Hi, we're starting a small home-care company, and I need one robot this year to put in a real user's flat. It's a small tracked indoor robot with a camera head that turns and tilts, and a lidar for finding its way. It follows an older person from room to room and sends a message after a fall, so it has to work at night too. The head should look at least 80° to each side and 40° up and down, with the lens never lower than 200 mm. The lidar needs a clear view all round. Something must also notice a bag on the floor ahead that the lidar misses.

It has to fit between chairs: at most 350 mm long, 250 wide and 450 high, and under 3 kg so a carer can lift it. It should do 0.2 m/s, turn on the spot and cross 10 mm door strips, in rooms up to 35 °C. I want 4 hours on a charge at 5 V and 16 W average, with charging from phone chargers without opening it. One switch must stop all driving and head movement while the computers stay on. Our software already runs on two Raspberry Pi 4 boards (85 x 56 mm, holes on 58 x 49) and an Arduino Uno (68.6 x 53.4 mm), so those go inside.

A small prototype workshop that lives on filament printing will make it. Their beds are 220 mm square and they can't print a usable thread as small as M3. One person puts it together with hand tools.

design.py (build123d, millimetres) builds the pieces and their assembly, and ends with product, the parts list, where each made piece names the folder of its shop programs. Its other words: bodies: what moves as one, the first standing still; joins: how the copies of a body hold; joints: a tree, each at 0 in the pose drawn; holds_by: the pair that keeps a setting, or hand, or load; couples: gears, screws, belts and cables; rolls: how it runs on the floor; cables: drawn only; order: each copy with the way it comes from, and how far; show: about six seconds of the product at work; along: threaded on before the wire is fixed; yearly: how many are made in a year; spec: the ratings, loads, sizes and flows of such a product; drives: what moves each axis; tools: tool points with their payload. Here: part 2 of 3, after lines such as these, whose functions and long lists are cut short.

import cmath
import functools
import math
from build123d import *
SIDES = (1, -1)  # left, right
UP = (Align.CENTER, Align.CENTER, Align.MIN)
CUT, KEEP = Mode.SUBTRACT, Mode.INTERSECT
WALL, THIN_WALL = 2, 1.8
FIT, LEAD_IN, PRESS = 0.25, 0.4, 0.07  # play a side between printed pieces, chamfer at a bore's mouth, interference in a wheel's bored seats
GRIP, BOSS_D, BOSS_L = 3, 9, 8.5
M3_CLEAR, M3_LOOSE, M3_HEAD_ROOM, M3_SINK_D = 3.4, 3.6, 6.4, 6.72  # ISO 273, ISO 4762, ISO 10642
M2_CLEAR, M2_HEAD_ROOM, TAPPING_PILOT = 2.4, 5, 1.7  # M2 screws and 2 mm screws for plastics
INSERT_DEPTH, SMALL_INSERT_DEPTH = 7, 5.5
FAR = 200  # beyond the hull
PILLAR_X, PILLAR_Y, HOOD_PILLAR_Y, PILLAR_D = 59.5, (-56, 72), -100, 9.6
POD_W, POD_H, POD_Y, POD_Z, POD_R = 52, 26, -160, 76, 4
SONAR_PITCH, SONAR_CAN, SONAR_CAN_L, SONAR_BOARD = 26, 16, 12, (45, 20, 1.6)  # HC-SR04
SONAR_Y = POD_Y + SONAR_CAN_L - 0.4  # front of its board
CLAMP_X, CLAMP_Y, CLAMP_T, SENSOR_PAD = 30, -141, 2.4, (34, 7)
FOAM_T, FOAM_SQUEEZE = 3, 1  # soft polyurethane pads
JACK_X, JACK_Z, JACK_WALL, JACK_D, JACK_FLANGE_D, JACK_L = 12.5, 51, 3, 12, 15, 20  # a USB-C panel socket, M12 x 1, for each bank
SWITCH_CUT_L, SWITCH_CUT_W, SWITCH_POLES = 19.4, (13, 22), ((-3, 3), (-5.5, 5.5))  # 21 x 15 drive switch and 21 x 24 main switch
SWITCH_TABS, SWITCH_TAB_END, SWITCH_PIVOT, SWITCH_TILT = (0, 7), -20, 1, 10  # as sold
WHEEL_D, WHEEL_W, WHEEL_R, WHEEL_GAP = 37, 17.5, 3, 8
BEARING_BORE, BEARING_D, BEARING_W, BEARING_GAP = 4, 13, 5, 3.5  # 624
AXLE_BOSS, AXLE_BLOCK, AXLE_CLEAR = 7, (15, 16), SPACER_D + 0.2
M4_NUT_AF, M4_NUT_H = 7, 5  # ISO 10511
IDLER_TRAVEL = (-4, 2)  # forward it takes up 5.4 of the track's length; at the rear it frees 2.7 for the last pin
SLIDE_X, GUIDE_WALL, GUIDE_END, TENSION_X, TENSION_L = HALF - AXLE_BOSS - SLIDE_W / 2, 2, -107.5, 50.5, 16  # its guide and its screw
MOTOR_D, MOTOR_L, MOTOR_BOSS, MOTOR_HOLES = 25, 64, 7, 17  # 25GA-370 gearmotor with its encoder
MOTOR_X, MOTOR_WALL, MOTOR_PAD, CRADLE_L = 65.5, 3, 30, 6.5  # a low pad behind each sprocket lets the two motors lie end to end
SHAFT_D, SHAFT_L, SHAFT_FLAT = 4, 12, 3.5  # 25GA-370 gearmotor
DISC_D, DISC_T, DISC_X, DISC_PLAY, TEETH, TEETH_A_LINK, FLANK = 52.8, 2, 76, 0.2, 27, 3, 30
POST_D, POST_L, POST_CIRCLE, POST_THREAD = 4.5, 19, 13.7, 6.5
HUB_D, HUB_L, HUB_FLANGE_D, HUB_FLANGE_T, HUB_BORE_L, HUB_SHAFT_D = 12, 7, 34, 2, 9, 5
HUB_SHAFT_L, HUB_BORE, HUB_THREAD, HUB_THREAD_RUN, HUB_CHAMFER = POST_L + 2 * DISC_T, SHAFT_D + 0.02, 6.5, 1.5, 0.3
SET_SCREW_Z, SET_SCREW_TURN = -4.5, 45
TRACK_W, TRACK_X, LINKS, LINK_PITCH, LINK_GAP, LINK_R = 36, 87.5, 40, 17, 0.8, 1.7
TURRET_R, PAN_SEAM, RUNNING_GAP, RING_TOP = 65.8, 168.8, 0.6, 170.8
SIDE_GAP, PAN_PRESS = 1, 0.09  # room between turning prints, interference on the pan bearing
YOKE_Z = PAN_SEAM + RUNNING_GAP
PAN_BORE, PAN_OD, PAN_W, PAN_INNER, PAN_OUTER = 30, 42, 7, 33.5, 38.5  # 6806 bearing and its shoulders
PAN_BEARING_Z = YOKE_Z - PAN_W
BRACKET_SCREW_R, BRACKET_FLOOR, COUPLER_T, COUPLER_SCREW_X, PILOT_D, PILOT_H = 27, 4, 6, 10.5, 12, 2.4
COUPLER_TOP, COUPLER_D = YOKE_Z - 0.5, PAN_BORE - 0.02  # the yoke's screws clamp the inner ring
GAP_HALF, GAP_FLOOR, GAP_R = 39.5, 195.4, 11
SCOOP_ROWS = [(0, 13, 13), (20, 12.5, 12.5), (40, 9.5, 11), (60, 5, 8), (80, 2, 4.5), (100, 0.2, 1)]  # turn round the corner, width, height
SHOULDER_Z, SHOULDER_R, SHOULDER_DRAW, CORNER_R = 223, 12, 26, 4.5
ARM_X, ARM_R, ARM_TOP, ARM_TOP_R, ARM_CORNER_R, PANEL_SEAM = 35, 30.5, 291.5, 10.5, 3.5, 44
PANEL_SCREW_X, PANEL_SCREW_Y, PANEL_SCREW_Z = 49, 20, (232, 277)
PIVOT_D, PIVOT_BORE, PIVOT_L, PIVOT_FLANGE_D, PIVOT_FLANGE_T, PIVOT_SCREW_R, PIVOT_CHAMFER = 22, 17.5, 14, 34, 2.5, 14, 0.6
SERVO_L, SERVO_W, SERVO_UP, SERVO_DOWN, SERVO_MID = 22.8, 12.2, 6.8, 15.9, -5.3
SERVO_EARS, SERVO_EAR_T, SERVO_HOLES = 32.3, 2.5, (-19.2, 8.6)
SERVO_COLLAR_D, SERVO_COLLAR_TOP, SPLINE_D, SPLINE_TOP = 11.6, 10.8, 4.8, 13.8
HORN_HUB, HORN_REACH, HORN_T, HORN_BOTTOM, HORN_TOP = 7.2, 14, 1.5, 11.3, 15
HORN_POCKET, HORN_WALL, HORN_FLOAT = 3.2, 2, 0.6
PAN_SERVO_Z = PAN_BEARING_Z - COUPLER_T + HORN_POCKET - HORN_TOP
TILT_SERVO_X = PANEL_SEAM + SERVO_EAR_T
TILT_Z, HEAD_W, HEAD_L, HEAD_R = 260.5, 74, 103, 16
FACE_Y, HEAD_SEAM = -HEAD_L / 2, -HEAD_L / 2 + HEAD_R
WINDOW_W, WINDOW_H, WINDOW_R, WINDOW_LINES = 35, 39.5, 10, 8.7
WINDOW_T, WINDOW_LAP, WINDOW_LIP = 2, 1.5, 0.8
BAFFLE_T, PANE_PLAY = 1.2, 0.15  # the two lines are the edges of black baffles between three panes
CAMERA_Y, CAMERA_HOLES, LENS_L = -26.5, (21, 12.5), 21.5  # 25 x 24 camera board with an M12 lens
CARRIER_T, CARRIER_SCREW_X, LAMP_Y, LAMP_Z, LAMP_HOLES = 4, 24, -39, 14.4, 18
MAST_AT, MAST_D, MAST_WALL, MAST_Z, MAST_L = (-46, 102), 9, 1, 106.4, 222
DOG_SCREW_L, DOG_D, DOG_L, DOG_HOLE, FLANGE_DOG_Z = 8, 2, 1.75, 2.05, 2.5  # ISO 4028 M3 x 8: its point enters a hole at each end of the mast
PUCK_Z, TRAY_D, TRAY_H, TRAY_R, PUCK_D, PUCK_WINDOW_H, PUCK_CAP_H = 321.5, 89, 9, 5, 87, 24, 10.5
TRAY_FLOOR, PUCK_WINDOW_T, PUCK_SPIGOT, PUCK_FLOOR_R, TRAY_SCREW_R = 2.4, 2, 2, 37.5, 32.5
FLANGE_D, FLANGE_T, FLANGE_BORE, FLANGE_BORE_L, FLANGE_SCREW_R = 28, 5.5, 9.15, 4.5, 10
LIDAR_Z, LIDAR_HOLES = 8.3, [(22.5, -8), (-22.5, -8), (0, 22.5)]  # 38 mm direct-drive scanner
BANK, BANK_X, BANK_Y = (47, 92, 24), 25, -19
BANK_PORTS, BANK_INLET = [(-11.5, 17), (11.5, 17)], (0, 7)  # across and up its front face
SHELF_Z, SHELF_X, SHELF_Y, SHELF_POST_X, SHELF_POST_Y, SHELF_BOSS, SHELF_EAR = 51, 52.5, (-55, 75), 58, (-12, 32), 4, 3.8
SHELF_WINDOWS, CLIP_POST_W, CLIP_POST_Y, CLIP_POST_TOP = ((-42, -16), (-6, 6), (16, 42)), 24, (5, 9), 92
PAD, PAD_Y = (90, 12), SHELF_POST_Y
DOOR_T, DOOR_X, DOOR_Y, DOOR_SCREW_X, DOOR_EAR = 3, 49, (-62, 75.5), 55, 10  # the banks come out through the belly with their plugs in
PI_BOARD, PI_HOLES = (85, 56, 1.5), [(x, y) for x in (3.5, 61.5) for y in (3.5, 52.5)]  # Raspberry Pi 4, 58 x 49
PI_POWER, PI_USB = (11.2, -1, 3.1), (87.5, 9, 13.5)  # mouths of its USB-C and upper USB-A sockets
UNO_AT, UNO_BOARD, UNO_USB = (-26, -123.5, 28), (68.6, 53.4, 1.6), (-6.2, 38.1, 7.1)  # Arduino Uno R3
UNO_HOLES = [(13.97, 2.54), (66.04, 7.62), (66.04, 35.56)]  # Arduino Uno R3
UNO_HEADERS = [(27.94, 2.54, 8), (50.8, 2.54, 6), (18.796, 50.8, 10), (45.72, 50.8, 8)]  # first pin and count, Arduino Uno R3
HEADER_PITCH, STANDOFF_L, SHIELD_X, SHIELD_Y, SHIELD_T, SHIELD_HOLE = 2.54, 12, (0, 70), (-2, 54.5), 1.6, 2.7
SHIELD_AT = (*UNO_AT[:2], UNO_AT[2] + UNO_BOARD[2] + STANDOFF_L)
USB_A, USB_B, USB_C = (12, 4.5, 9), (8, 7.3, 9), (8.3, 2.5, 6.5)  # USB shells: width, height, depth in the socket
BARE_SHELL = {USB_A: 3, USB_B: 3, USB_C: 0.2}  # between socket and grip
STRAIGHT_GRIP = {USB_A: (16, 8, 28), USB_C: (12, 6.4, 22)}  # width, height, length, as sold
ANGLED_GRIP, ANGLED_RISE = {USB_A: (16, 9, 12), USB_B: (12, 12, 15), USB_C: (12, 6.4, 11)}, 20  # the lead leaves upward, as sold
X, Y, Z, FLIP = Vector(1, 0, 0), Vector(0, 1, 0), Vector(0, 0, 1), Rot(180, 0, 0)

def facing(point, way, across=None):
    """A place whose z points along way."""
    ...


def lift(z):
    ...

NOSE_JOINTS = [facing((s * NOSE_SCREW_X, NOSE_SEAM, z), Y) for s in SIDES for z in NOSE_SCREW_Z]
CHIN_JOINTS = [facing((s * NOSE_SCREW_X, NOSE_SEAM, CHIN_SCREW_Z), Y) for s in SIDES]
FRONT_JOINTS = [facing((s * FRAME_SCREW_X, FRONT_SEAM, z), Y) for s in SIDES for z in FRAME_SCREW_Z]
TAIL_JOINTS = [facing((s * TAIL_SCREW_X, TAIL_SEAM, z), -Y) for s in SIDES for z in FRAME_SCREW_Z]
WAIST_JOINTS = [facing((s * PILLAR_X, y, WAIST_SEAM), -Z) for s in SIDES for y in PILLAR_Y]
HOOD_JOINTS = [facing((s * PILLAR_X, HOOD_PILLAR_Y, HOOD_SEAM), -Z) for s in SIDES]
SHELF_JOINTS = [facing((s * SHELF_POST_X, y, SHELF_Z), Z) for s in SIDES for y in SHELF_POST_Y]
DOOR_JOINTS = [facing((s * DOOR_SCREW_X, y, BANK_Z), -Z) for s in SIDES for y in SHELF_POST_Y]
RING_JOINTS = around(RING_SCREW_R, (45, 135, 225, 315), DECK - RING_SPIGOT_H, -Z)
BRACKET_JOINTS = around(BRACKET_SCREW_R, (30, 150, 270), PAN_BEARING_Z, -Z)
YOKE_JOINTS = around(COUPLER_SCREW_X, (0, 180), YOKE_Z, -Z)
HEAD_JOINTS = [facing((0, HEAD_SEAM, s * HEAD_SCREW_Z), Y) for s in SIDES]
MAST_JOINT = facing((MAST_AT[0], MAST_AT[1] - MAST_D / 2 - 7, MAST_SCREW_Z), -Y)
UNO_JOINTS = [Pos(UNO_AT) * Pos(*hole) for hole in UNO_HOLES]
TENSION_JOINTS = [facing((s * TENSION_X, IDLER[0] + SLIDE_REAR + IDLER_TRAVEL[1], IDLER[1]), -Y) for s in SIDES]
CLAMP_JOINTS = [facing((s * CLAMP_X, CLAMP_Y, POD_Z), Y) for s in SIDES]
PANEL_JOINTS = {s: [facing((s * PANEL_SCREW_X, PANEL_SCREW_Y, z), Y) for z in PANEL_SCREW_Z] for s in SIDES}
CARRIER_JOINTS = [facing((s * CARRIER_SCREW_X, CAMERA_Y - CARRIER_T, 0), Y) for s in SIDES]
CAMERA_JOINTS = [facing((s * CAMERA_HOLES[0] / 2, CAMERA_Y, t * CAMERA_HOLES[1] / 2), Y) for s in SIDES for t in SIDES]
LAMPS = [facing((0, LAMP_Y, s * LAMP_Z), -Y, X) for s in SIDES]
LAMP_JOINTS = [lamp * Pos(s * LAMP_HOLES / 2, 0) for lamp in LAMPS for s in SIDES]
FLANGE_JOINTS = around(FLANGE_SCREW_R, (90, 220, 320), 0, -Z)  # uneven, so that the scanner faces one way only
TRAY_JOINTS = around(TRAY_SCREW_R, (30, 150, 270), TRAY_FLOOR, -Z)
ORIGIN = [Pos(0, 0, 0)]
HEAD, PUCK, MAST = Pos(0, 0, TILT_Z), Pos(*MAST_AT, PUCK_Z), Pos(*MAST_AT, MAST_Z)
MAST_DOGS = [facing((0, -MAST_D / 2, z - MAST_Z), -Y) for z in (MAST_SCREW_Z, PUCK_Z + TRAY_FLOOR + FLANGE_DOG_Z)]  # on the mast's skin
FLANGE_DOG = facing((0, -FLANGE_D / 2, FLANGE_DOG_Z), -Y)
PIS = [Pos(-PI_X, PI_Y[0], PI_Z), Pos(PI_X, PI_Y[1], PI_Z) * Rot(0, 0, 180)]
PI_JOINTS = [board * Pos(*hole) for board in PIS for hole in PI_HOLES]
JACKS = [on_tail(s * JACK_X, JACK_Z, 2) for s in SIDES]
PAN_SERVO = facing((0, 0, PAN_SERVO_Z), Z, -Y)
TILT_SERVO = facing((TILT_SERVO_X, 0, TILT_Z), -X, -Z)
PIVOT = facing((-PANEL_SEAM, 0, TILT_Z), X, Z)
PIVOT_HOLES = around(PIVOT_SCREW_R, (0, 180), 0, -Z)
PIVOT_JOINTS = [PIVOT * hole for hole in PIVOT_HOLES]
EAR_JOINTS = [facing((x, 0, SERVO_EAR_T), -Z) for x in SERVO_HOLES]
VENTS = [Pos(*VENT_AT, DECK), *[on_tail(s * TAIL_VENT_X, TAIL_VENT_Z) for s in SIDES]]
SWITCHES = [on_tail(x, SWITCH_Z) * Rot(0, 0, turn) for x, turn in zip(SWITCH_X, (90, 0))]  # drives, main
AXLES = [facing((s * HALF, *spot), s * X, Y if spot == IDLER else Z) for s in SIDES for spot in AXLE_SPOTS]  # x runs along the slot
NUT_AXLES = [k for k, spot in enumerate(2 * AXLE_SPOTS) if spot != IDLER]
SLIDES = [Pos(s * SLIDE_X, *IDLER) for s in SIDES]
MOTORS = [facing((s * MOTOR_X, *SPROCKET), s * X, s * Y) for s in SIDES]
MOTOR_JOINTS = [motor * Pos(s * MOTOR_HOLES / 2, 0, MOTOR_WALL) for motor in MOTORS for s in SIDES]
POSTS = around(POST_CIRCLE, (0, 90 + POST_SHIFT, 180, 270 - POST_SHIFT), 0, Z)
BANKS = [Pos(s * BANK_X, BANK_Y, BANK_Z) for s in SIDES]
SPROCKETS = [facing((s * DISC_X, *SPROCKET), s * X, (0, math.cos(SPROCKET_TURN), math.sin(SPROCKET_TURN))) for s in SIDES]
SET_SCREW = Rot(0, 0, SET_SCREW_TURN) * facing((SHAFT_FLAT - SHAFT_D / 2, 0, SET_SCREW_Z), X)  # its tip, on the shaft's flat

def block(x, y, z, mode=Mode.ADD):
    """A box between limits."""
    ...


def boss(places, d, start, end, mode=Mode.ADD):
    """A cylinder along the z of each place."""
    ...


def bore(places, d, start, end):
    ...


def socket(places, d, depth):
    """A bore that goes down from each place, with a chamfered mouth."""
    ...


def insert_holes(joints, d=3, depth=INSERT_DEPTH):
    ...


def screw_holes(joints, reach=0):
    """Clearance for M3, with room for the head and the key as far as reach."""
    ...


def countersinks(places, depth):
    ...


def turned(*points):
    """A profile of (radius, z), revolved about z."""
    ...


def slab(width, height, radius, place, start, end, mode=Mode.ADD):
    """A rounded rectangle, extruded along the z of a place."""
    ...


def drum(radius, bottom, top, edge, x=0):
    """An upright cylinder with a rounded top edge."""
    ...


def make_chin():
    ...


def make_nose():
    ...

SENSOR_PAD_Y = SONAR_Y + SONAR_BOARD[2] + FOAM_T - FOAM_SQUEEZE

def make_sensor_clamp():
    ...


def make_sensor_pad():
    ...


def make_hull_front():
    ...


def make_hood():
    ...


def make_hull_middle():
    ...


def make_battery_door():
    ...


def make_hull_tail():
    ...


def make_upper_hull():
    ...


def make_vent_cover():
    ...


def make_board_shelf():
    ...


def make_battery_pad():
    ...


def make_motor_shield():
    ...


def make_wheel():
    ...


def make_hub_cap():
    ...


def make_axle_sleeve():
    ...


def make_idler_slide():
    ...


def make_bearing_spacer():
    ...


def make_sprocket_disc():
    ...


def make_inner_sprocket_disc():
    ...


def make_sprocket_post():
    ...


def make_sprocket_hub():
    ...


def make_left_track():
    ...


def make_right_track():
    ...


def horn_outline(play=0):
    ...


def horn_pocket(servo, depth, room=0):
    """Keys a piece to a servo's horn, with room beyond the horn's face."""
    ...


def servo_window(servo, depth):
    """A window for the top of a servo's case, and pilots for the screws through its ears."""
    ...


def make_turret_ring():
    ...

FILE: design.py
def make_pan_bracket():
    bottom, rim = PAN_SERVO_Z + SERVO_EAR_T, PAN_BEARING_Z - 0.2  # the rim keeps the bearing in without crushing it
    with BuildPart() as bracket:
        turned((0, bottom), (PAN_OD / 2 + 2.5, bottom), (PAN_OD / 2 + 2.5, bottom + BRACKET_FLOOR), (PAN_OD / 2 + 1, bottom + BRACKET_FLOOR),
               (PAN_OD / 2 + 1, rim), (PAN_OUTER / 2 + 0.5, rim), (PAN_OUTER / 2 + 0.5, bottom + BRACKET_FLOOR), (0, bottom + BRACKET_FLOOR))
        boss(BRACKET_JOINTS, BOSS_D + 2, 0, PAN_BEARING_Z - bottom)
        screw_holes(BRACKET_JOINTS, PAN_BEARING_Z - bottom)
        bore(BRACKET_JOINTS, M3_LOOSE, 0, GRIP)  # the horn centres the bracket before its screws are tightened
        servo_window(PAN_SERVO, BRACKET_FLOOR + 1)
        bore(YOKE_JOINTS, M3_HEAD_ROOM, 0, YOKE_Z - bottom)  # ways for the yoke's screws
    return bracket.part


COUPLER_GRIP = PAN_W + COUPLER_T - HORN_POCKET


def make_pan_coupler():
    bottom, spigot, top = PAN_BEARING_Z - COUPLER_T, COUPLER_D / 2, COUPLER_TOP
    with BuildPart() as coupler:
        turned((0, bottom), (PAN_INNER / 2, bottom), (PAN_INNER / 2, PAN_BEARING_Z), (spigot, PAN_BEARING_Z), (spigot, top - 0.5), (spigot - 0.5, top),
               (PILOT_D / 2, top), (PILOT_D / 2, top + PILOT_H - 0.5), (PILOT_D / 2 - 0.5, top + PILOT_H), (0, top + PILOT_H))
        horn_pocket(PAN_SERVO, HORN_POCKET, HORN_FLOAT)  # the horn floats, so the servo carries torque only
        bore([PAN_SERVO], M2_HEAD_ROOM, HORN_TOP, FAR)
        bore(YOKE_JOINTS, M3_CLEAR, 0, COUPLER_GRIP)
        bore(YOKE_JOINTS, M3_HEAD_ROOM, COUPLER_GRIP, FAR)
    return coupler.part


@functools.cache
def shoulder(inset, bottom):
    """The left shoulder: a segment of the turret that rounds over toward the arm."""
    def section(turn):
        draw = SHOULDER_DRAW * (1 - math.cos(math.radians(turn)))
        with BuildSketch(Plane.XY.offset(SHOULDER_Z - SHOULDER_R + (SHOULDER_R - inset) * math.sin(math.radians(turn)))) as outline:
            with Locations((draw, 0)):
                Circle(TURRET_R - inset - draw)
            with Locations((GAP_HALF + inset, 0)):
                Rectangle(FAR, FAR, align=(Align.MAX, Align.CENTER), mode=CUT)
            fillet([v for v in outline.vertices() if abs(v.Y) > 1], CORNER_R - inset)
        return outline.sketch

    with BuildPart() as body:
        loft([section(turn) for turn in (0, 15, 30, 45, 60, 75, 88)])
        extrude(section(0), SHOULDER_Z - SHOULDER_R - bottom, dir=-Z)
    return body.part


@functools.cache
def scoop():
    """The blend from the gap's floor into the left shoulder; it runs round the shoulder's corners and dies out."""
    x, sunk = GAP_HALF + CORNER_R, 0.15
    corner = Vector(x, math.sqrt((TURRET_R - CORNER_R) ** 2 - x ** 2))

    def floor(point):
        over = max(0, point.length - TURRET_R + GAP_R)
        return GAP_FLOOR - GAP_R + math.sqrt(GAP_R ** 2 - over ** 2)

    def section(turn, width, height):
        way, wall, foot = -X.rotate(Axis.Z, -turn), CORNER_R - sunk, CORNER_R + width
        low, root = floor(corner + way * foot) - 2 * sunk, floor(corner + way * CORNER_R)
        with BuildSketch(Plane(corner, x_dir=way, z_dir=way.cross(Z))) as outline:
            with BuildLine():
                Bezier((wall, root + height), (wall, max(low, root)), (foot, low), weights=[1, math.sqrt(0.5), 1])
                Polyline((foot, low), (wall - 1, min(low, root) - 1.2), (wall - 1, root + height), (wall, root + height))
            make_face()
        return outline.sketch

    with BuildPart() as half:
        sections = [section(*row) for row in SCOOP_ROWS]
        loft(sections)
        extrude(sections[0], corner.Y, dir=-Y)
        mirror(about=Plane.XZ)
    return half.part


@functools.cache
def arm_skin():
    with BuildPart() as arm:
        add(drum(ARM_R, SHOULDER_Z - WALL / 2, ARM_TOP, ARM_TOP_R, ARM_X))
        split(bisect_by=Plane.YZ.offset(GAP_HALF))
        fillet([e for e in arm.faces().sort_by(Axis.X)[0].edges() if e.center().Z > SHOULDER_Z], ARM_CORNER_R)
    return arm.part


def make_yoke():
    with BuildPart() as plate:  # the arm's inner wall, which the side panel closes
        add(arm_skin())
        split(bisect_by=Plane.YZ.offset(PANEL_SEAM), keep=Keep.BOTTOM)
        block((PANEL_SEAM, PANEL_SEAM + 2.5), (-25.9, -24), (SHOULDER_Z + 4, ARM_TOP - ARM_TOP_R))  # tongue for the panel's front edge
        for z in PANEL_SCREW_Z:
            block((PANEL_SEAM, PANEL_SCREW_X + 3.5), (PANEL_SCREW_Y - 6.5, PANEL_SCREW_Y), (z - 3.5, z + 3.5))
        bore(PANEL_JOINTS[1], TAPPING_PILOT, -6.5, 0)
    with BuildPart() as hatch:
        boss([Pos(ARM_X, 0)], 2 * (ARM_R - 4), SHOULDER_Z - 2 * WALL, SHOULDER_Z + 1)
        split(bisect_by=Plane.YZ.offset(PANEL_SEAM))
    with BuildPart() as rib:  # ties the hub to the skirt at the rear, where no cable runs
        block((-1.2, 1.2), (1 - PAN_INNER / 2, TURRET_R), (RING_TOP + RUNNING_GAP, GAP_FLOOR))
        add(drum(TURRET_R - WALL / 2, YOKE_Z, GAP_FLOOR - WALL / 2, GAP_R - WALL / 2), mode=KEEP)
    with BuildPart() as braces:  # carry the arm's foot into its shoulder
        wall, roof = GAP_HALF + WALL / 2, SHOULDER_Z - WALL / 2
        with BuildSketch(*[Plane.XZ.offset(s * (ARM_R - 4)) for s in SIDES]):
            Polygon((wall, roof), (wall, roof - 18), (wall + 15, roof), align=None)
        extrude(amount=1, both=True)
    both = [Pos(0, 0, 0), Rot(0, 0, 180)]
    with BuildPart() as yoke:
        add(drum(TURRET_R, YOKE_Z, GAP_FLOOR, GAP_R))
        with Locations(*both):
            add(shoulder(0, YOKE_Z))
            add(scoop())
        add(drum(TURRET_R - WALL, YOKE_Z, GAP_FLOOR - WALL, GAP_R - WALL), mode=CUT)
        with Locations(*both):
            add(shoulder(WALL, YOKE_Z), mode=CUT)
            add(braces.part)
            add(hatch.part, mode=CUT)
        add(plate.part)
        mirror(plate.part, Plane.YZ)
        boss(ORIGIN, PAN_INNER, YOKE_Z, YOKE_Z + BOSS_L + 1)
        block((-GAP_HALF - 1, GAP_HALF + 1), (-1.2, 1.2), (YOKE_Z + BOSS_L, GAP_FLOOR - 1))
        add(rib.part)
        socket([lift(YOKE_Z) * FLIP], PILOT_D + 0.3, PILOT_H + 0.6)
        insert_holes(YOKE_JOINTS)
        servo_window(TILT_SERVO, PANEL_SEAM - GAP_HALF)
        socket([PIVOT * FLIP], PIVOT_D + 0.4, PANEL_SEAM - GAP_HALF)
        bore(PIVOT_JOINTS, TAPPING_PILOT, GAP_HALF - PANEL_SEAM, 0)
    return yoke.part


def make_left_panel():
    with BuildPart() as room:
        add(drum(ARM_R - THIN_WALL, SHOULDER_Z, ARM_TOP - THIN_WALL, ARM_TOP_R - THIN_WALL, ARM_X))
        for z in PANEL_SCREW_Z:  # pads under the screws
            block((ARM_X, PANEL_SCREW_X + 5), (PANEL_SCREW_Y, ARM_R), (z - 4, z + 4), CUT)
    with BuildPart() as panel:
        add(drum(ARM_R, SHOULDER_Z, ARM_TOP, ARM_TOP_R, ARM_X))
        add(room.part, mode=CUT)
        split(bisect_by=Plane.YZ.offset(PANEL_SEAM))
        bore(PANEL_JOINTS[1], M2_CLEAR, 0, WALL)
        bore(PANEL_JOINTS[1], M2_HEAD_ROOM, WALL, ARM_R)
    return panel.part


def make_right_panel():
    with BuildPart() as panel:
        mirror(make_left_panel(), Plane.YZ)
    return panel.part


def make_idle_pivot():
    spigot, hole, flange = PIVOT_D / 2, PIVOT_BORE / 2, PIVOT_FLANGE_D / 2
    with BuildPart() as pivot:  # the camera's ribbon passes through it
        turned((hole, -PIVOT_FLANGE_T), (flange, -PIVOT_FLANGE_T), (flange, 0), (spigot, 0), (spigot, PIVOT_L - PIVOT_CHAMFER),
               (spigot - PIVOT_CHAMFER, PIVOT_L), (hole, PIVOT_L))
        bore(PIVOT_HOLES, M2_CLEAR, 0, PIVOT_FLANGE_T)
    return pivot.part


# ---------------------------------------------------------------- head

FACE = facing((0, FACE_Y, 0), Y, X)
SEAM = facing((0, HEAD_SEAM, 0), Y, X)
JOURNAL = facing((SIDE_GAP - GAP_HALF, 0, 0), -X)  # the bush that runs on the idle pivot
JOURNAL_D, JOURNAL_L = PIVOT_D + 0.3, PIVOT_L - PANEL_SEAM + GAP_HALF - SIDE_GAP


@functools.cache
def head_skin(inset=0):
    with BuildPart() as skin:
        Box(HEAD_W - 2 * inset, HEAD_L - 2 * inset, HEAD_W - 2 * inset)
        fillet(skin.edges(), HEAD_R - inset)
    return skin.part


def make_head_face():
    lip, glass = THIN_WALL + FIT, WINDOW_LAP + FIT
    with BuildPart() as rim:  # locates the rear shell
        slab(HEAD_W - 2, HEAD_W - 2, HEAD_R - 1, SEAM, -2.5, 0)
        slab(HEAD_W - 2 * lip, HEAD_W - 2 * lip, HEAD_R - lip, SEAM, 0, 2.5)
        slab(HEAD_W - 2 * lip - 2.4, HEAD_W - 2 * lip - 2.4, HEAD_R - lip - 1.2, SEAM, -2.5, 2.5, CUT)
        bore(HEAD_JOINTS, PILLAR_D + 2 * FIT, 0, 2.5)
    with BuildPart() as bosses:
        boss(HEAD_JOINTS, BOSS_D, -HEAD_R, 0)
        boss(CARRIER_JOINTS, 6, -2 * HEAD_R, 0)
        slab(HEAD_W, HEAD_W, HEAD_R, FACE, 0, WINDOW_LIP + WINDOW_T)
        add(head_skin(THIN_WALL / 2), mode=KEEP)
    with BuildPart() as face:
        add(head_skin())
        add(head_skin(THIN_WALL), mode=CUT)
        block((-FAR, FAR), (HEAD_SEAM, FAR), (-FAR, FAR), CUT)
        add(rim.part)
        add(bosses.part)
        slab(WINDOW_W, WINDOW_H, WINDOW_R, FACE, 0, WINDOW_LIP, CUT)
        slab(WINDOW_W + 2 * glass, WINDOW_H + 2 * glass, WINDOW_R + glass, FACE, WINDOW_LIP, WINDOW_LIP + WINDOW_T + 1, CUT)
        insert_holes(HEAD_JOINTS)
        bore(CARRIER_JOINTS, TAPPING_PILOT, -6, 0)
    return face.part


def make_head_shell():
    servo = HEAD.inverse() * TILT_SERVO
    flank = TILT_SERVO_X - HEAD_W / 2  # the side wall, in the servo's z
    with BuildPart() as tubes:
        boss(HEAD_JOINTS, PILLAR_D, 0, HEAD_L)
        add(head_skin(THIN_WALL / 2), mode=KEEP)
    with BuildPart() as shell:
        add(head_skin())
        add(head_skin(THIN_WALL), mode=CUT)
        block((-FAR, FAR), (-FAR, HEAD_SEAM), (-FAR, FAR), CUT)
        add(tubes.part)
        screw_holes(HEAD_JOINTS, HEAD_L)
        slab(2 * HORN_REACH + 5, 13, 5, servo, flank + 1, HORN_TOP + HORN_WALL)
        boss([servo], 25, flank + 1, SERVO_COLLAR_TOP + WALL)
        bore([servo], 21, flank, SERVO_COLLAR_TOP + 0.4)  # room for the servo's gear covers
        horn_pocket(servo, HORN_TOP - flank)
        bore([servo], M2_CLEAR, HORN_TOP, HORN_TOP + HORN_WALL)  # the horn's screw clamps this wall
        boss([JOURNAL], PIVOT_D + 6, -JOURNAL_L, 0)
        socket([JOURNAL], JOURNAL_D, JOURNAL_L)
    return shell.part


def pane(low, high):
    """A strip of the window, between two heights."""
    with BuildPart() as strip:
        slab(WINDOW_W + 2 * WINDOW_LAP, WINDOW_H + 2 * WINDOW_LAP, WINDOW_R + WINDOW_LAP, ORIGIN[0], 0, WINDOW_T)
        block((-FAR, FAR), (low, high), (0, WINDOW_T), KEEP)
    return strip.part


def make_camera_window():
    edge = WINDOW_LINES - BAFFLE_T / 2 - PANE_PLAY
    return pane(-edge, edge)


def make_lamp_window():
    return pane(WINDOW_LINES + BAFFLE_T / 2 + PANE_PLAY, FAR)


def make_camera_carrier():
    back = facing((0, CAMERA_Y, 0), -Y, X)
    with BuildPart() as carrier:
        slab(2 * CARRIER_SCREW_X + 8, 10, 4, back, 0, CARRIER_T)
        slab(28, 2 * LAMP_Z + 9, 3, back, 0, CARRIER_T)
        boss([back], 18.4, 0, LENS_L + 0.4)  # lens hood
        for s in SIDES:  # baffles reach through the window, so that no light of the lamps gets into the lens's pane
            block((-WINDOW_W / 2 - WINDOW_LAP, WINDOW_W / 2 + WINDOW_LAP), (FACE_Y + WINDOW_LIP + PANE_PLAY, CAMERA_Y), (s * WINDOW_LINES - BAFFLE_T / 2, s * WINDOW_LINES + BAFFLE_T / 2))
        for lamp in LAMPS:
            slab(LAMP_HOLES + 6, 8, 2, lamp, LAMP_Y - CAMERA_Y + 1, 0)
        boss(CAMERA_JOINTS, 5.5, -7.5, 0)
        bore([back], 16, 0, LENS_L + 1)
        bore(CAMERA_JOINTS, TAPPING_PILOT, -6.5, 0)
        bore(LAMP_JOINTS, TAPPING_PILOT, -6.5, 0)
        bore(CARRIER_JOINTS, M2_CLEAR, 0, WALL)
        bore(CARRIER_JOINTS, M2_HEAD_ROOM, WALL, CARRIER_T)
    return carrier.part


# ---------------------------------------------------------------- mast and lidar housing

def tube(d, wall, length):
    with BuildPart() as piece:
        with BuildSketch():
            Circle(d / 2)
            Circle(d / 2 - wall, mode=CUT)
        extrude(amount=length)
    return piece.part


def make_mast():
    with BuildPart() as mast:
        add(tube(MAST_D, MAST_WALL, MAST_L))
        bore(MAST_DOGS, DOG_HOLE, -2 * MAST_WALL, 0)
    return mast.part


def make_lidar_window():
    return tube(PUCK_D, PUCK_WINDOW_T, PUCK_WINDOW_H)


def make_mast_flange():
    with BuildPart() as flange:
        boss(ORIGIN, FLANGE_D, 0, FLANGE_T)
        socket([FLIP], FLANGE_BORE, FLANGE_BORE_L)
        bore(ORIGIN, MAST_D - 2 * MAST_WALL, 0, FLANGE_T)
        bore(FLANGE_JOINTS, 3, -FLANGE_T, 0)
        bore([FLANGE_DOG], 3, -FLANGE_D / 2 + MAST_D / 2 - MAST_WALL, 0)
    return flange.part


PUCK_SPIGOT_R = PUCK_D / 2 - PUCK_WINDOW_T - FIT


def make_lidar_floor():
    pads = [Pos(*hole, LIDAR_Z) for hole in LIDAR_HOLES]
    with BuildPart() as floor:
        boss(ORIGIN, 2 * PUCK_FLOOR_R, 0, TRAY_FLOOR)
        boss(pads, 7, 1 - LIDAR_Z, 0)
        bore(pads, TAPPING_PILOT, -6, 0)
        bore(ORIGIN, MAST_D + 2 * FIT, 0, TRAY_FLOOR)
        countersinks(FLANGE_JOINTS + [joint * lift(TRAY_FLOOR) for joint in TRAY_JOINTS], TRAY_FLOOR + 1)
    return floor.part


def make_lidar_tray():
    inner, mouth = PUCK_SPIGOT_R - 1.4, PUCK_FLOOR_R + FIT
    with BuildPart() as tray:  # with window and cap it lifts off the floor as one cover
        turned((mouth, 0), (TRAY_D / 2, 0), (TRAY_D / 2, TRAY_H), (PUCK_SPIGOT_R, TRAY_H), (PUCK_SPIGOT_R, TRAY_H + PUCK_SPIGOT - LEAD_IN),
               (PUCK_SPIGOT_R - LEAD_IN, TRAY_H + PUCK_SPIGOT), (inner, TRAY_H + PUCK_SPIGOT), (inner, TRAY_H), (mouth - 1.5, TRAY_H - 3),
               (mouth - 1.5, TRAY_FLOOR + 2), (mouth, TRAY_FLOOR))
        fillet(tray.edges().filter_by(GeomType.CIRCLE).group_by(Axis.Z)[0].sort_by(SortBy.RADIUS)[-1], TRAY_R)
        boss(TRAY_JOINTS, BOSS_D + 2, -INSERT_DEPTH - 1, 0)
        insert_holes(TRAY_JOINTS)
    return tray.part


def make_lidar_cap():
    inner = PUCK_SPIGOT_R - 1.4
    with BuildPart() as cap:
        add(drum(PUCK_D / 2, -1, PUCK_CAP_H, PUCK_CAP_H))
        bore(ORIGIN, PUCK_D + 1, -1, 0)
        boss(ORIGIN, 2 * PUCK_SPIGOT_R, -PUCK_SPIGOT, 0)
        add(drum(inner, -PUCK_SPIGOT, PUCK_CAP_H - THIN_WALL, PUCK_CAP_H - 3.5), mode=CUT)
    return cap.part


# ---------------------------------------------------------------- bought units

def make_gearmotor():
    holes = [Pos(s * MOTOR_HOLES / 2, 0) for s in SIDES]
    with BuildPart() as motor:
        boss(ORIGIN, MOTOR_D, -21, 0)  # spur gearbox
        boss(ORIGIN, MOTOR_BOSS, 0, 2.5)
        boss(ORIGIN, 24.4, -52, -21)  # 370 can
        boss(ORIGIN, 8, -55, -52)
        boss(ORIGIN, 24, -56.5, -55)  # Hall encoder: board, magnet and six-way socket
        boss(ORIGIN, 14, -MOTOR_L, -56.5)
        block((-7, 7), (8, 14), (-61.5, -56.5))
        block((-6.2, 6.2), (10, 14), (-60.8, -57.2), CUT)
        bore(holes, 3, -5, 0)
        bore(ORIGIN, SHAFT_D + 0.05, -6, 2.5)
    return motor.part


def make_gearmotor_shaft():
    with BuildPart() as shaft:
        boss(ORIGIN, SHAFT_D, -6, SHAFT_L)
        block((SHAFT_FLAT - SHAFT_D / 2, SHAFT_D), (-SHAFT_D, SHAFT_D), (SHAFT_L - 8, SHAFT_L), CUT)
    return shaft.part


def make_servo_case():
    with BuildPart() as case:
        slab(SERVO_L, SERVO_W, 0.6, Pos(SERVO_MID, 0), -SERVO_DOWN, SERVO_UP)
        slab(SERVO_EARS, SERVO_W, 1, Pos(SERVO_MID, 0), 0, SERVO_EAR_T)
        boss(ORIGIN, SERVO_COLLAR_D, SERVO_UP, SERVO_COLLAR_TOP)
        boss([Pos(-6.6, 0)], 5.6, SERVO_UP, SERVO_COLLAR_TOP)
        bore(EAR_JOINTS, 2, 0, SERVO_EAR_T)
        bore(ORIGIN, SPLINE_D + 0.1, SERVO_COLLAR_TOP - 2, SERVO_COLLAR_TOP)
    return case.part


def make_servo_output():
    with BuildPart() as output:
        boss(ORIGIN, SPLINE_D, SERVO_COLLAR_TOP - 2, SPLINE_TOP)
        with Locations((0, 0, HORN_BOTTOM)):
            with PolarLocations(SPLINE_D / 2, 21):
                Box(0.5, 0.3, 3, align=UP, mode=CUT)
        bore(ORIGIN, 2, SPLINE_TOP - 4, SPLINE_TOP)
    return output.part


def make_servo_horn():
    with BuildPart() as horn:
        extrude(Pos(0, 0, HORN_TOP - HORN_T) * horn_outline(), HORN_T)
        boss(ORIGIN, HORN_HUB, HORN_BOTTOM, HORN_TOP)
        bore(ORIGIN, SPLINE_D, HORN_BOTTOM, SPLINE_TOP)
        bore(ORIGIN, 2.2, SPLINE_TOP, HORN_TOP)
        bore([Pos(s * x, 0) for s in SIDES for x in (7, 9.5, 12)], 1, HORN_BOTTOM, HORN_TOP)
    return horn.part


def make_camera():
    with BuildPart() as camera:
        slab(25, 24, 2, ORIGIN[0], -1, 0)
        boss(ORIGIN, 15.4, 0, 10)
        boss(ORIGIN, 12, 10, 16)
        boss(ORIGIN, 14, 16, LENS_L)
        bore(ORIGIN, 9, LENS_L - 1, LENS_L)
        block((-7.5, 7.5), (-12, -7), (-3.5, -1))  # ribbon socket
        with GridLocations(*CAMERA_HOLES, 2, 2):
            Cylinder(1.15, 4, mode=CUT)
    return camera.part


def make_infrared_lamp():
    with BuildPart() as lamp:
        slab(LAMP_HOLES + 6, 9, 2, ORIGIN[0], 0, 1.6)
        add(drum(4.5, 1.6, 9, 3))
        bore([Pos(s * LAMP_HOLES / 2, 0) for s in SIDES], M2_CLEAR, 0, 1.6)
    return lamp.part


def make_sonar_board():
    with BuildPart() as board:
        slab(*SONAR_BOARD[:2], 1, ORIGIN[0], -SONAR_BOARD[2], 0)
        slab(10, 3.6, 1.7, Pos(0, 7.5), 0, 3.5)  # crystal
        block((-5.1, 5.1), (-9.5, -7), (-SONAR_BOARD[2] - 8, -SONAR_BOARD[2]))  # four-way header
    return board.part


def make_sonar_transducer():
    with BuildPart() as can:
        boss(ORIGIN, SONAR_CAN, 0, SONAR_CAN_L)
        bore(ORIGIN, 12, SONAR_CAN_L - 1, SONAR_CAN_L)
    return can.part


def make_lidar_base():
    ears = [Pos(*hole) for hole in LIDAR_HOLES]
    with BuildPart() as base:
        slab(38, 38, 6, ORIGIN[0], 0, 13)
        boss(ears, 8, 0, 2)
        bore(ears, M2_CLEAR, 0, 2)
        bore(ORIGIN, 10.1, 7, 13)
        block((-3.8, 3.8), (-1.8, 1.8), (0, 4), CUT)  # four-way socket
    return base.part


def make_lidar_rotor():
    with BuildPart() as rotor:
        add(drum(17.5, 13.5, 32.5, 2))
        boss(ORIGIN, 10, 7, 13.5)
        bore([facing((s * 4.5, 0, 19.5), -Y) for s in SIDES], 6, 14, 18)  # emitter and receiver
    return rotor.part


def usb_socket(place, shell):
    with Locations(place):
        Box(*shell, align=(Align.CENTER, Align.CENTER, Align.MAX), mode=CUT)


BANK_SOCKETS = [facing((x, 0, z), -Y, X) for x, z in (*BANK_PORTS, BANK_INLET)]
PI_SOCKETS = [facing(PI_POWER, -Y, X), facing(PI_USB, X, Y)]
UNO_SOCKET = facing(UNO_USB, -X, -Y)


def make_battery_bank():
    with BuildPart() as bank:
        slab(BANK[0], BANK[2], 5, facing((0, 0, BANK[2] / 2), Y, X), 0, BANK[1])
        for port, shell in zip(BANK_SOCKETS, (USB_A, USB_A, USB_C)):
            usb_socket(port, shell)
    return bank.part


def make_computer_board():
    length, width, t = PI_BOARD
    with BuildPart() as board:
        slab(length, width, 3, Pos(length / 2, width / 2), 0, t)
        block((21.8, 36.8), (25, 40), (t, 4))  # processor
        block((40, 50), (25, 40), (t, 2.7))  # memory
        block((7.1, 57.9), (50, 55), (t, 4))  # 40-pin header
        block((44.5, 48.5), (0.5, 22), (t, 7))  # camera socket
        with Locations((32.5, 52.5, 4)):
            with GridLocations(HEADER_PITCH, HEADER_PITCH, 20, 2):
                Box(0.64, 0.64, 6, align=UP)
        bore([Pos(*hole) for hole in PI_HOLES], 2.7, 0, t)
    return board.part


def make_computer_ports():
    t, mouth = PI_BOARD[2], PI_USB[0]
    with BuildPart() as ports:
        for y in (PI_USB[1], 27):
            block((70, mouth), (y - 7.2, y + 7.2), (t, 17.5))
            for z in (5, PI_USB[2]):
                usb_socket(facing((mouth, y, z), X, Y), USB_A)
        block((66.5, mouth), (37.8, 53.8), (t, 15))  # Ethernet
        block((mouth - 12, mouth), (40, 51.6), (4, 12), CUT)
        block((PI_POWER[0] - 4.5, PI_POWER[0] + 4.5), (PI_POWER[1], 6.5), (t, 4.7))
        usb_socket(PI_SOCKETS[0], USB_C)
        for x in (26, 39.5):  # micro HDMI
            block((x - 3.5, x + 3.5), (-1, 6.5), (t, 4.5))
    return ports.part


HEATSINK_TOP, FANS_AT = 11, [(19.5, 36), (45.5, 36)]


def make_heatsink():
    legs = [Pos(*hole) for hole in PI_HOLES]
    with BuildPart() as sink:
        block((0.5, 64.5), (23, 49), (4, HEATSINK_TOP))
        block((0.5, 42), (9, 23), (4, HEATSINK_TOP))
        with Locations((32.5, 29, 6)):
            with GridLocations(4, 1, 13, 1):
                Box(2.5, 42, HEATSINK_TOP, align=UP, mode=CUT)
        for x in (PI_HOLES[0][0], PI_HOLES[-1][0]):
            block((x - 3, x + 3), (3.5, 52.5), (5, HEATSINK_TOP))
        boss(legs, 6, PI_BOARD[2], HEATSINK_TOP)
        bore(legs, 2.5, PI_BOARD[2], 7)
    return sink.part


def make_heatsink_fan():
    with BuildPart() as fan:
        slab(25, 25, 2, ORIGIN[0], 0, 7)
        bore(ORIGIN, 23, 0, 7)
        boss(ORIGIN, 12, 0, 6.5)
        with PolarLocations(8.5, 3):
            Box(8, 1.5, 1, align=UP)
        with Locations((0, 0, 4)):
            with PolarLocations(8.2, 7):
                Box(5.6, 5, 0.6, rotation=(40, 0, 0))
    return fan.part


def make_microcontroller_board():
    length, width, t = UNO_BOARD
    with BuildPart() as board:
        slab(length, width, 1, Pos(length / 2, width / 2), 0, t)
        block((UNO_USB[0], 10), (UNO_USB[1] - 6, UNO_USB[1] + 6), (t, 12.5))
        usb_socket(UNO_SOCKET, USB_B)
        block((-1.8, 10), (3.3, 12.3), (t, 12.5))  # barrel socket
        block((28, 62), (12, 21.5), (t, 8.5))  # ATmega328P
        for x, y, pins in UNO_HEADERS:
            end = x + (pins - 1) * HEADER_PITCH
            block((x - 1.27, end + 1.27), (y - 1.27, y + 1.27), (t, t + 8.5))
            block((x - 0.55, end + 0.55), (y - 0.55, y + 0.55), (t + 1, t + 8.5), CUT)
        bore([Pos(*hole) for hole in UNO_HOLES], 3.2, 0, t)
    return board.part


def usb_plug(shell, angled=False):
    (width, height, length), bare = (ANGLED_GRIP if angled else STRAIGHT_GRIP)[shell], BARE_SHELL[shell]
    with BuildPart() as plug:
        block((-shell[0] / 2, shell[0] / 2), (-shell[1] / 2, shell[1] / 2), (-shell[2], bare))
        slab(width, height, 2, ORIGIN[0], bare, bare + length)
        if angled:
            boss([facing((0, 0, bare + length / 2), Y)], 7, 0, ANGLED_RISE)  # strain relief
    return plug.part

def switch_housing(width, poles):
    end = SWITCH_CUT_L / 2 - 0.25
    with BuildPart() as housing:
        slab(21, width + 2, 1, ORIGIN[0], 0, 2)
        block((-end, end), (0.15 - width / 2, width / 2 - 0.15), (-12.5, 0))
        with BuildSketch(Plane.XZ):  # snap wedges
            Polygon((end, -WALL), (end + 0.75, -WALL - 0.3), (end, -8), align=None)
            mirror(about=Plane.YZ)
        extrude(amount=0.22 * width, both=True)
        block((1 - end, end - 1), (0.85 - width / 2, width / 2 - 0.85), (-4.6, 2), CUT)
        bore([facing((0, 0, SWITCH_PIVOT), Y)], 1.3, 0.4 - width / 2, width / 2 - 0.4)
        for x in SWITCH_TABS:
            for y in poles:
                block((x - 0.4, x + 0.4), (y - 2.4, y + 2.4), (SWITCH_TAB_END, -12.5))
    return housing.part


def switch_rocker(width):
    """Drawn switched on."""
    reach, top = SWITCH_CUT_L / 2 - 1.4, 1.3
    rise = top + reach * math.tan(math.radians(SWITCH_TILT))
    with BuildPart() as rocker:
        with BuildSketch(Plane(lift(SWITCH_PIVOT) * Rot(0, SWITCH_TILT, 0) * Plane.XZ.location)):
            Circle(reach)
            Polygon((0, top), (-reach, rise), (-reach, -2), (reach, -2), (reach, rise), align=None, mode=KEEP)
        extrude(amount=width / 2 - 1, both=True)
        boss([facing((0, 0, SWITCH_PIVOT), Y)], 1.2, 0.45 - width / 2, width / 2 - 0.45)
    return rocker.part


def make_cable_clip():
    with BuildPart() as clip:  # its base is stuck on at z = 0
        block((-11, 11), (-4, 4), (-4.4, 0))
        block((-9.6, 11), (-4, 4), (-3.2, -1.2), CUT)
        block((9.6, 11), (-4, 4), (-3.2, -1.9))
    return clip.part


def make_charge_socket():
    with BuildPart() as jack:
        boss(ORIGIN, JACK_FLANGE_D, 0, 1.5)
        boss(ORIGIN, JACK_D, -11, 0)
        boss(ORIGIN, 10, -JACK_L, -11)
        usb_socket(lift(1.5), USB_C)
    return jack.part


# ---------------------------------------------------------------- standard parts

def key_socket(across, top, depth):
    with BuildSketch(Plane.XY.offset(top)) as hexagon:
        RegularPolygon(across / 2, 6, major_radius=False)
    extrude(hexagon.sketch, depth, dir=-Z, mode=CUT)


def cap_screw(d, length, head, key):
    with BuildPart() as screw:
        turned((0, -length), (d / 2, -length), (d / 2, 0), (head / 2, 0), (head / 2, 0.9 * d), (head / 2 - 0.1 * d, d), (0, d))
        key_socket(key, d, 0.55 * d)
    return screw.part


def button_screw(d, length, head, height, key):
    with BuildPart() as screw:
        turned((0, -length), (d / 2, -length), (d / 2, 0), (head / 2, 0), (head / 2, 0.15 * height), (0.42 * head, 0.6 * height), (0.26 * head, height), (0, height))
        key_socket(key, height, 0.7 * height)
    return screw.part


def pan_screw(d, length, head, height, point=0):
    with BuildPart() as screw:
        tip = [(0.2, -length), (d / 2, point - length)] if point else [(d / 2, -length)]
        turned((0, -length), *tip, (d / 2, 0), (head / 2, 0), (head / 2, 0.55 * height), (0.32 * head, height), (0, height))
        with Locations((0, 0, height), Location((0, 0, height), (0, 0, 90))):
            Box(d, 0.5, height, mode=CUT)
    return screw.part


def countersunk_screw(length):
    with BuildPart() as screw:
        turned((0, -length), (1.5, -length), (1.5, -1.86), (M3_SINK_D / 2, 0), (0, 0))
        key_socket(2, 0, 1.3)
    return screw.part


def set_screw(length):
    with BuildPart() as screw:
        turned((0, -length), (1.15, -length), (1.5, 0.35 - length), (1.5, 0), (0, 0))
        key_socket(1.5, 0, 1.5)
    return screw.part


def dog_screw():
    """ISO 4028 M3; its shoulder lies at z = 0."""
    top = DOG_SCREW_L - DOG_L
    with BuildPart() as screw:
        turned((0, -DOG_L), (DOG_D / 2, -DOG_L), (DOG_D / 2, 0), (1.2, 0), (1.5, 0.3), (1.5, top), (0, top))
        key_socket(1.5, top, 2)
    return screw.part


def nut(d, across, height, collar=0):
    with BuildPart() as piece:
        with BuildSketch():
            RegularPolygon(across / 2, 6, major_radius=False)
        extrude(amount=height)
        if collar:
            boss(ORIGIN, across - 0.5, height, height + collar)
        bore(ORIGIN, d, 0, height + collar)
    return piece.part


def ring(outer, inner, start, end):
    with BuildPart() as piece:
        boss(ORIGIN, outer, start, end)
        bore(ORIGIN, inner, start, end)
    return piece.part


def make_standoff():
    with BuildPart() as standoff:
        with BuildSketch():
            RegularPolygon(2.5, 6, major_radius=False)
        extrude(amount=STANDOFF_L)
        boss(ORIGIN, 2.5, -6, 0)
        bore(ORIGIN, 2.5, STANDOFF_L - 6, STANDOFF_L)
    return standoff.part


HULL_JOINTS = NOSE_JOINTS + CHIN_JOINTS + FRONT_JOINTS + TAIL_JOINTS + WAIST_JOINTS + HOOD_JOINTS + SHELF_JOINTS
SERVOS = [PAN_SERVO, TILT_SERVO]
WHEELS = [axle * lift(WHEEL_GAP) for axle in AXLES]
WHEEL_BEARINGS = [wheel * lift(z) for wheel in WHEELS for z in (0, BEARING_W + BEARING_GAP)]
SONAR = facing((0, SONAR_Y, POD_Z), -Y, X)
A_PLUGS = [bank * port for bank in BANKS for port in BANK_SOCKETS[:2]]  # servos, vision, navigation, tracks
C_PLUGS = [bank * BANK_SOCKETS[2] for bank in BANKS]
PI_PLUGS, HOST_PLUG, B_PLUG = [board * PI_SOCKETS[0] for board in PIS], PIS[0] * PI_SOCKETS[1], Pos(UNO_AT) * UNO_SOCKET
PANES = HEAD * FACE * lift(WINDOW_LIP + WINDOW_T) * FLIP
YOKE_BEND, SLOT_WAY = Vector(46, -19), Vector(12, -42)  # the left-hand cable's run under the yoke's roof
CLIP_Y, CLIP_Z, CLIP_WAY = -32.5, CLIP_POST_TOP - 4, 2.2
CLIPS = [*[Pos(s * SLOT_WAY.X, CLIP_Y, GAP_FLOOR - WALL) for s in SIDES], *[facing((0, y, CLIP_Z), s * Y, X) for s, y in zip(SIDES, CLIP_POST_Y)]]

if __name__ == "__main__":
    m3_screw, m3_insert, m25_insert = cap_screw(3, 8, 5.5, 2.5), ring(4, 3, -5, 0), ring(3.5, 2.5, -4, 0)
    m25_short, m25_long = button_screw(2.5, 6, 4.7, 1.4, 1.5), button_screw(2.5, 8, 4.7, 1.4, 1.5)
    sunk_screw, tapping_screw = countersunk_screw(8), pan_screw(2, 6.5, 3.8, 1.66, 1.6)
    wheel, hub_cap, axle_sleeve, bearing_spacer = make_wheel(), make_hub_cap(), make_axle_sleeve(), make_bearing_spacer()
    inner_ring, outer_ring = ring(6.9, BEARING_BORE, 0, BEARING_W), ring(BEARING_D, 7.35, 0, BEARING_W)
    axle_bolt, axle_nut = cap_screw(4, 35, 7, 3), nut(4, M4_NUT_AF, 3.2, M4_NUT_H - 3.2)
    inner_disc, idler_slide, heatsink, heatsink_fan = make_inner_sprocket_disc(), make_idler_slide(), make_heatsink(), make_heatsink_fan()
    hub, disc, post, motor, motor_shaft = make_sprocket_hub(), make_sprocket_disc(), make_sprocket_post(), make_gearmotor(), make_gearmotor_shaft()
    servo_case, servo_output, servo_horn = make_servo_case(), make_servo_output(), make_servo_horn()
    vent_cover, computer_board, computer_ports = make_vent_cover(), make_computer_board(), make_computer_ports()

    assembly = Compound(children=[
        Location() * make_hull_middle(),  # Hull middle-1
        Location() * make_hull_front(),  # Hull front-1
        Location() * make_hull_tail(),  # Hull tail-1
        Location() * make_nose(),  # Nose-1
        Location() * make_chin(),  # Chin-1
        Location() * make_hood(),  # Hood-1
        Location() * make_upper_hull(),  # Upper hull-1
        *[place * vent_cover for place in VENTS],  # Vent cover
        *[joint * m3_insert for joint in HULL_JOINTS],  # Hull insert
        *[joint * lift(GRIP) * m3_screw for joint in HULL_JOINTS],  # Hull screw
        SONAR * make_sonar_board(),  # Ultrasonic sensor board-1
        *[SONAR * Pos(s * SONAR_PITCH / 2, 0) * make_sonar_transducer() for s in SIDES],  # Ultrasonic transducer
        facing((0, CLAMP_Y, POD_Z), Y, X) * make_sensor_clamp(),  # Sensor clamp-1
        facing((0, SENSOR_PAD_Y, POD_Z), -Y, X) * make_sensor_pad(),  # Sensor pad-1
        *[joint * lift(CLAMP_T) * tapping_screw for joint in CLAMP_JOINTS],  # Clamp screw
        SWITCHES[0] * switch_housing(SWITCH_CUT_W[0], SWITCH_POLES[0]),  # Drive switch-1
        SWITCHES[0] * switch_rocker(SWITCH_CUT_W[0]),  # Drive switch rocker-1
        SWITCHES[1] * switch_housing(SWITCH_CUT_W[1], SWITCH_POLES[1]),  # Main switch-1
        SWITCHES[1] * switch_rocker(SWITCH_CUT_W[1]),  # Main switch rocker-1
        *[place * make_charge_socket() for place in JACKS],  # Charge socket
        *[place * lift(-JACK_WALL) * FLIP * nut(JACK_D, 18, 6) for place in JACKS],  # Charge socket nut

        *[place * make_battery_bank() for place in BANKS],  # Battery bank
        Location() * make_battery_door(),  # Battery door-1
        *[joint * m3_insert for joint in DOOR_JOINTS],  # Door insert
        *[joint * lift(DOOR_T) * sunk_screw for joint in DOOR_JOINTS],  # Door screw
        Location() * make_board_shelf(),  # Board shelf-1
        *[Pos(0, y, SHELF_Z - FOAM_T) * make_battery_pad() for y in PAD_Y],  # Battery pad
        *[place * computer_board for place in PIS],  # Computer board
        *[place * computer_ports for place in PIS],  # Computer ports
        *[place * heatsink for place in PIS],  # Heatsink
        *[place * Pos(*at, HEATSINK_TOP) * heatsink_fan for place in PIS for at in FANS_AT],  # Heatsink fan
        *[joint * lift(-GRIP) * FLIP * m25_long for joint in PI_JOINTS],  # Heatsink screw
        *[joint * m25_insert for joint in UNO_JOINTS],  # Board insert
        Pos(UNO_AT) * make_microcontroller_board(),  # Microcontroller board-1
        *[joint * lift(UNO_BOARD[2]) * make_standoff() for joint in UNO_JOINTS],  # Standoff
        Pos(SHIELD_AT) * make_motor_shield(),  # Motor shield-1
        *[Pos(SHIELD_AT) * Pos(*hole, SHIELD_T) * m25_short for hole in UNO_HOLES],  # Shield screw
        *[place * usb_plug(USB_A) for place in A_PLUGS],  # USB A plug
        *[place * usb_plug(USB_C) for place in C_PLUGS],  # USB C plug
        *[place * usb_plug(USB_C, angled=True) for place in PI_PLUGS],  # Angled USB C plug
        HOST_PLUG * usb_plug(USB_A, angled=True),  # Angled USB A plug-1
        B_PLUG * usb_plug(USB_B, angled=True),  # USB B plug-1

        *[place * wheel for place in WHEELS],  # Wheel
        *[place * lift(WHEEL_W) * hub_cap for place in WHEELS],  # Hub cap
        *[place * inner_ring for place in WHEEL_BEARINGS],  # Wheel bearing inner ring
        *[place * outer_ring for place in WHEEL_BEARINGS],  # Wheel bearing outer ring
        *[place * lift(BEARING_W) * bearing_spacer for place in WHEELS],  # Bearing spacer
        *[axle * axle_sleeve for axle in AXLES],  # Axle sleeve
        *[place * lift(2 * BEARING_W + BEARING_GAP) * axle_bolt for place in WHEELS],  # Axle bolt
        *[AXLES[k] * lift(-AXLE_BOSS) * FLIP * axle_nut for k in NUT_AXLES],  # Axle nut
        *[place * idler_slide for place in SLIDES],  # Idler slide
        *[joint * m3_insert for joint in TENSION_JOINTS],  # Tension insert
        *[joint * lift(IDLER_TRAVEL[1] - TENSION_L) * FLIP * cap_screw(3, TENSION_L, 5.5, 2.5) for joint in TENSION_JOINTS],  # Tension screw, nylon patch
        *[place * motor for place in MOTORS],  # Gearmotor
        *[place * lift(MOTOR_X - DISC_X) * Rot(0, 0, SET_SCREW_TURN) * motor_shaft for place in SPROCKETS],  # Gearmotor shaft
        *[joint * countersunk_screw(6) for joint in MOTOR_JOINTS],  # Motor screw, nylon patch
        *[place * hub for place in SPROCKETS],  # Sprocket hub
        *[place * inner_disc for place in SPROCKETS],  # Inner sprocket disc
        *[place * lift(DISC_T + POST_L) * disc for place in SPROCKETS],  # Sprocket disc
        *[place * spot * lift(DISC_T) * post for place in SPROCKETS for spot in POSTS],  # Sprocket post
        *[place * spot * lift(-HUB_FLANGE_T) * FLIP * m25_long for place in SPROCKETS for spot in POSTS],  # Inner post screw, thread lock
        *[place * spot * lift(HUB_SHAFT_L) * m25_short for place in SPROCKETS for spot in POSTS],  # Outer post screw, thread lock
        *[place * lift(HUB_SHAFT_L) * ring(9, 3.2, 0, 0.8) for place in SPROCKETS],  # Sprocket washer
        *[place * lift(HUB_SHAFT_L + 0.8) * button_screw(3, 6, 5.7, 1.65, 2) for place in SPROCKETS],  # Sprocket end screw, thread lock
        *[place * SET_SCREW * lift(4) * set_screw(4) for place in SPROCKETS],  # Sprocket set screw, thread lock
        Pos(TRACK_X, 0) * make_left_track(),  # Left track-1
        Pos(-TRACK_X, 0) * make_right_track(),  # Right track-1

        Location() * make_turret_ring(),  # Turret ring-1
        *[joint * m3_insert for joint in RING_JOINTS + BRACKET_JOINTS + YOKE_JOINTS],  # Turret insert
        *[joint * lift(GRIP) * m3_screw for joint in RING_JOINTS + BRACKET_JOINTS],  # Turret screw
        lift(PAN_BEARING_Z) * ring(PAN_OD, 36.3, 0, PAN_W),  # Pan bearing outer ring-1
        lift(PAN_BEARING_Z) * ring(35.9, PAN_BORE, 0, PAN_W),  # Pan bearing inner ring-1
        Location() * make_pan_bracket(),  # Pan bracket-1
        Location() * make_pan_coupler(),  # Pan coupler-1
        *[place * servo_case for place in SERVOS],  # Servo case
        *[place * servo_output for place in SERVOS],  # Servo output
        *[place * servo_horn for place in SERVOS],  # Servo horn
        PAN_SERVO * lift(HORN_TOP) * pan_screw(2, 4, 4, 1.6),  # Pan horn screw, nylon patch-1
        TILT_SERVO * lift(HORN_TOP + HORN_WALL) * pan_screw(2, 6, 4, 1.6),  # Tilt horn screw, nylon patch-1
        *[place * ear * lift(SERVO_EAR_T) * tapping_screw for place in SERVOS for ear in EAR_JOINTS],  # Servo screw
        Location() * make_yoke(),  # Yoke-1
        *[joint * lift(COUPLER_GRIP) * cap_screw(3, 16, 5.5, 2.5) for joint in YOKE_JOINTS],  # Yoke screw, nylon patch
        *[place * make_cable_clip() for place in CLIPS],  # Cable clip
        Location() * make_left_panel(),  # Left side panel-1
        Location() * make_right_panel(),  # Right side panel-1
        *[joint * lift(WALL) * tapping_screw for s in SIDES for joint in PANEL_JOINTS[s]],  # Panel screw
        PIVOT * make_idle_pivot(),  # Idle pivot-1
        *[joint * lift(PIVOT_FLANGE_T) * tapping_screw for joint in PIVOT_JOINTS],  # Pivot screw

        HEAD * make_head_face(),  # Head face-1
        HEAD * make_head_shell(),  # Head shell-1
        *[HEAD * joint * m3_insert for joint in HEAD_JOINTS],  # Head insert
        *[HEAD * joint * lift(GRIP) * m3_screw for joint in HEAD_JOINTS],  # Head screw
        PANES * make_camera_window(),  # Camera window-1
        *[PANES * Rot(0, 0, turn) * make_lamp_window() for turn in (0, 180)],  # Lamp window
        HEAD * make_camera_carrier(),  # Camera carrier-1
        *[HEAD * joint * lift(WALL) * tapping_screw for joint in CARRIER_JOINTS],  # Carrier screw
        HEAD * facing((0, CAMERA_Y, 0), -Y, X) * make_camera(),  # Camera-1
        *[HEAD * joint * lift(1) * tapping_screw for joint in CAMERA_JOINTS],  # Camera screw
        *[HEAD * place * make_infrared_lamp() for place in LAMPS],  # Infrared lamp
        *[HEAD * joint * lift(1.6) * tapping_screw for joint in LAMP_JOINTS],  # Lamp screw

        MAST * make_mast(),  # Mast-1
        MAST_JOINT * m3_insert,  # Mast insert-1
        *[MAST * place * dog_screw() for place in MAST_DOGS],  # Mast set screw, nylon patch
        PUCK * lift(TRAY_FLOOR) * make_mast_flange(),  # Mast flange-1
        PUCK * make_lidar_floor(),  # Lidar floor-1
        *[PUCK * joint * countersunk_screw(6) for joint in FLANGE_JOINTS],  # Flange screw, nylon patch
        PUCK * make_lidar_tray(),  # Lidar tray-1
        *[PUCK * joint * m3_insert for joint in TRAY_JOINTS],  # Tray insert
        *[PUCK * joint * lift(TRAY_FLOOR) * sunk_screw for joint in TRAY_JOINTS],  # Tray screw
        PUCK * lift(LIDAR_Z) * make_lidar_base(),  # Lidar base-1
        PUCK * lift(LIDAR_Z) * make_lidar_rotor(),  # Lidar rotor-1
        *[PUCK * Pos(*hole, LIDAR_Z + 2) * tapping_screw for hole in LIDAR_HOLES],  # Lidar screw
        PUCK * lift(TRAY_H) * make_lidar_window(),  # Lidar window-1
        PUCK * lift(TRAY_H + PUCK_WINDOW_H) * make_lidar_cap(),  # Lidar cap-1
    ])


# ---------------------------------------------------------------- product

def copies(name, first, last=None):
    """The names of copies: 1 to first, or first to last."""
    return [f"{name}-{k}" for k in (range(first, last + 1) if last else range(1, first + 1))]


def put(names, way=None, travel=30):
    names = [names] if isinstance(names, str) else names
    return {"put": names, "from": [round(v, 4) for v in way], "travel": travel} if way else {"put": names}


def drive_in(name, places, first=1, travel=20):
    """A step for each screw or insert, along the z of its place."""
    return [put(f"{name}-{first + k}", Plane(place).z_dir, travel) for k, place in enumerate(places)]


def hull_parts(name, joints):
    return drive_in(name, joints, HULL_JOINTS.index(joints[0]) + 1, 12)


def hull_inserts(joints):
    return [f"Hull insert-{HULL_JOINTS.index(joint) + 1}" for joint in joints]


def made(folder, material="PETG", finish="#b7bdc1 plastic"):
    return {"folder": folder, "material": material, "finish": finish}


def unit(name, material, finish, grams, **more):
    return {"bought": name, "material": material, "finish": finish, "grams": grams, **more}


def thread(d, pitch, start, end, male=False):
    return {"male": male, "d": d, "pitch": pitch, "from": list(start), "to": list(end)}
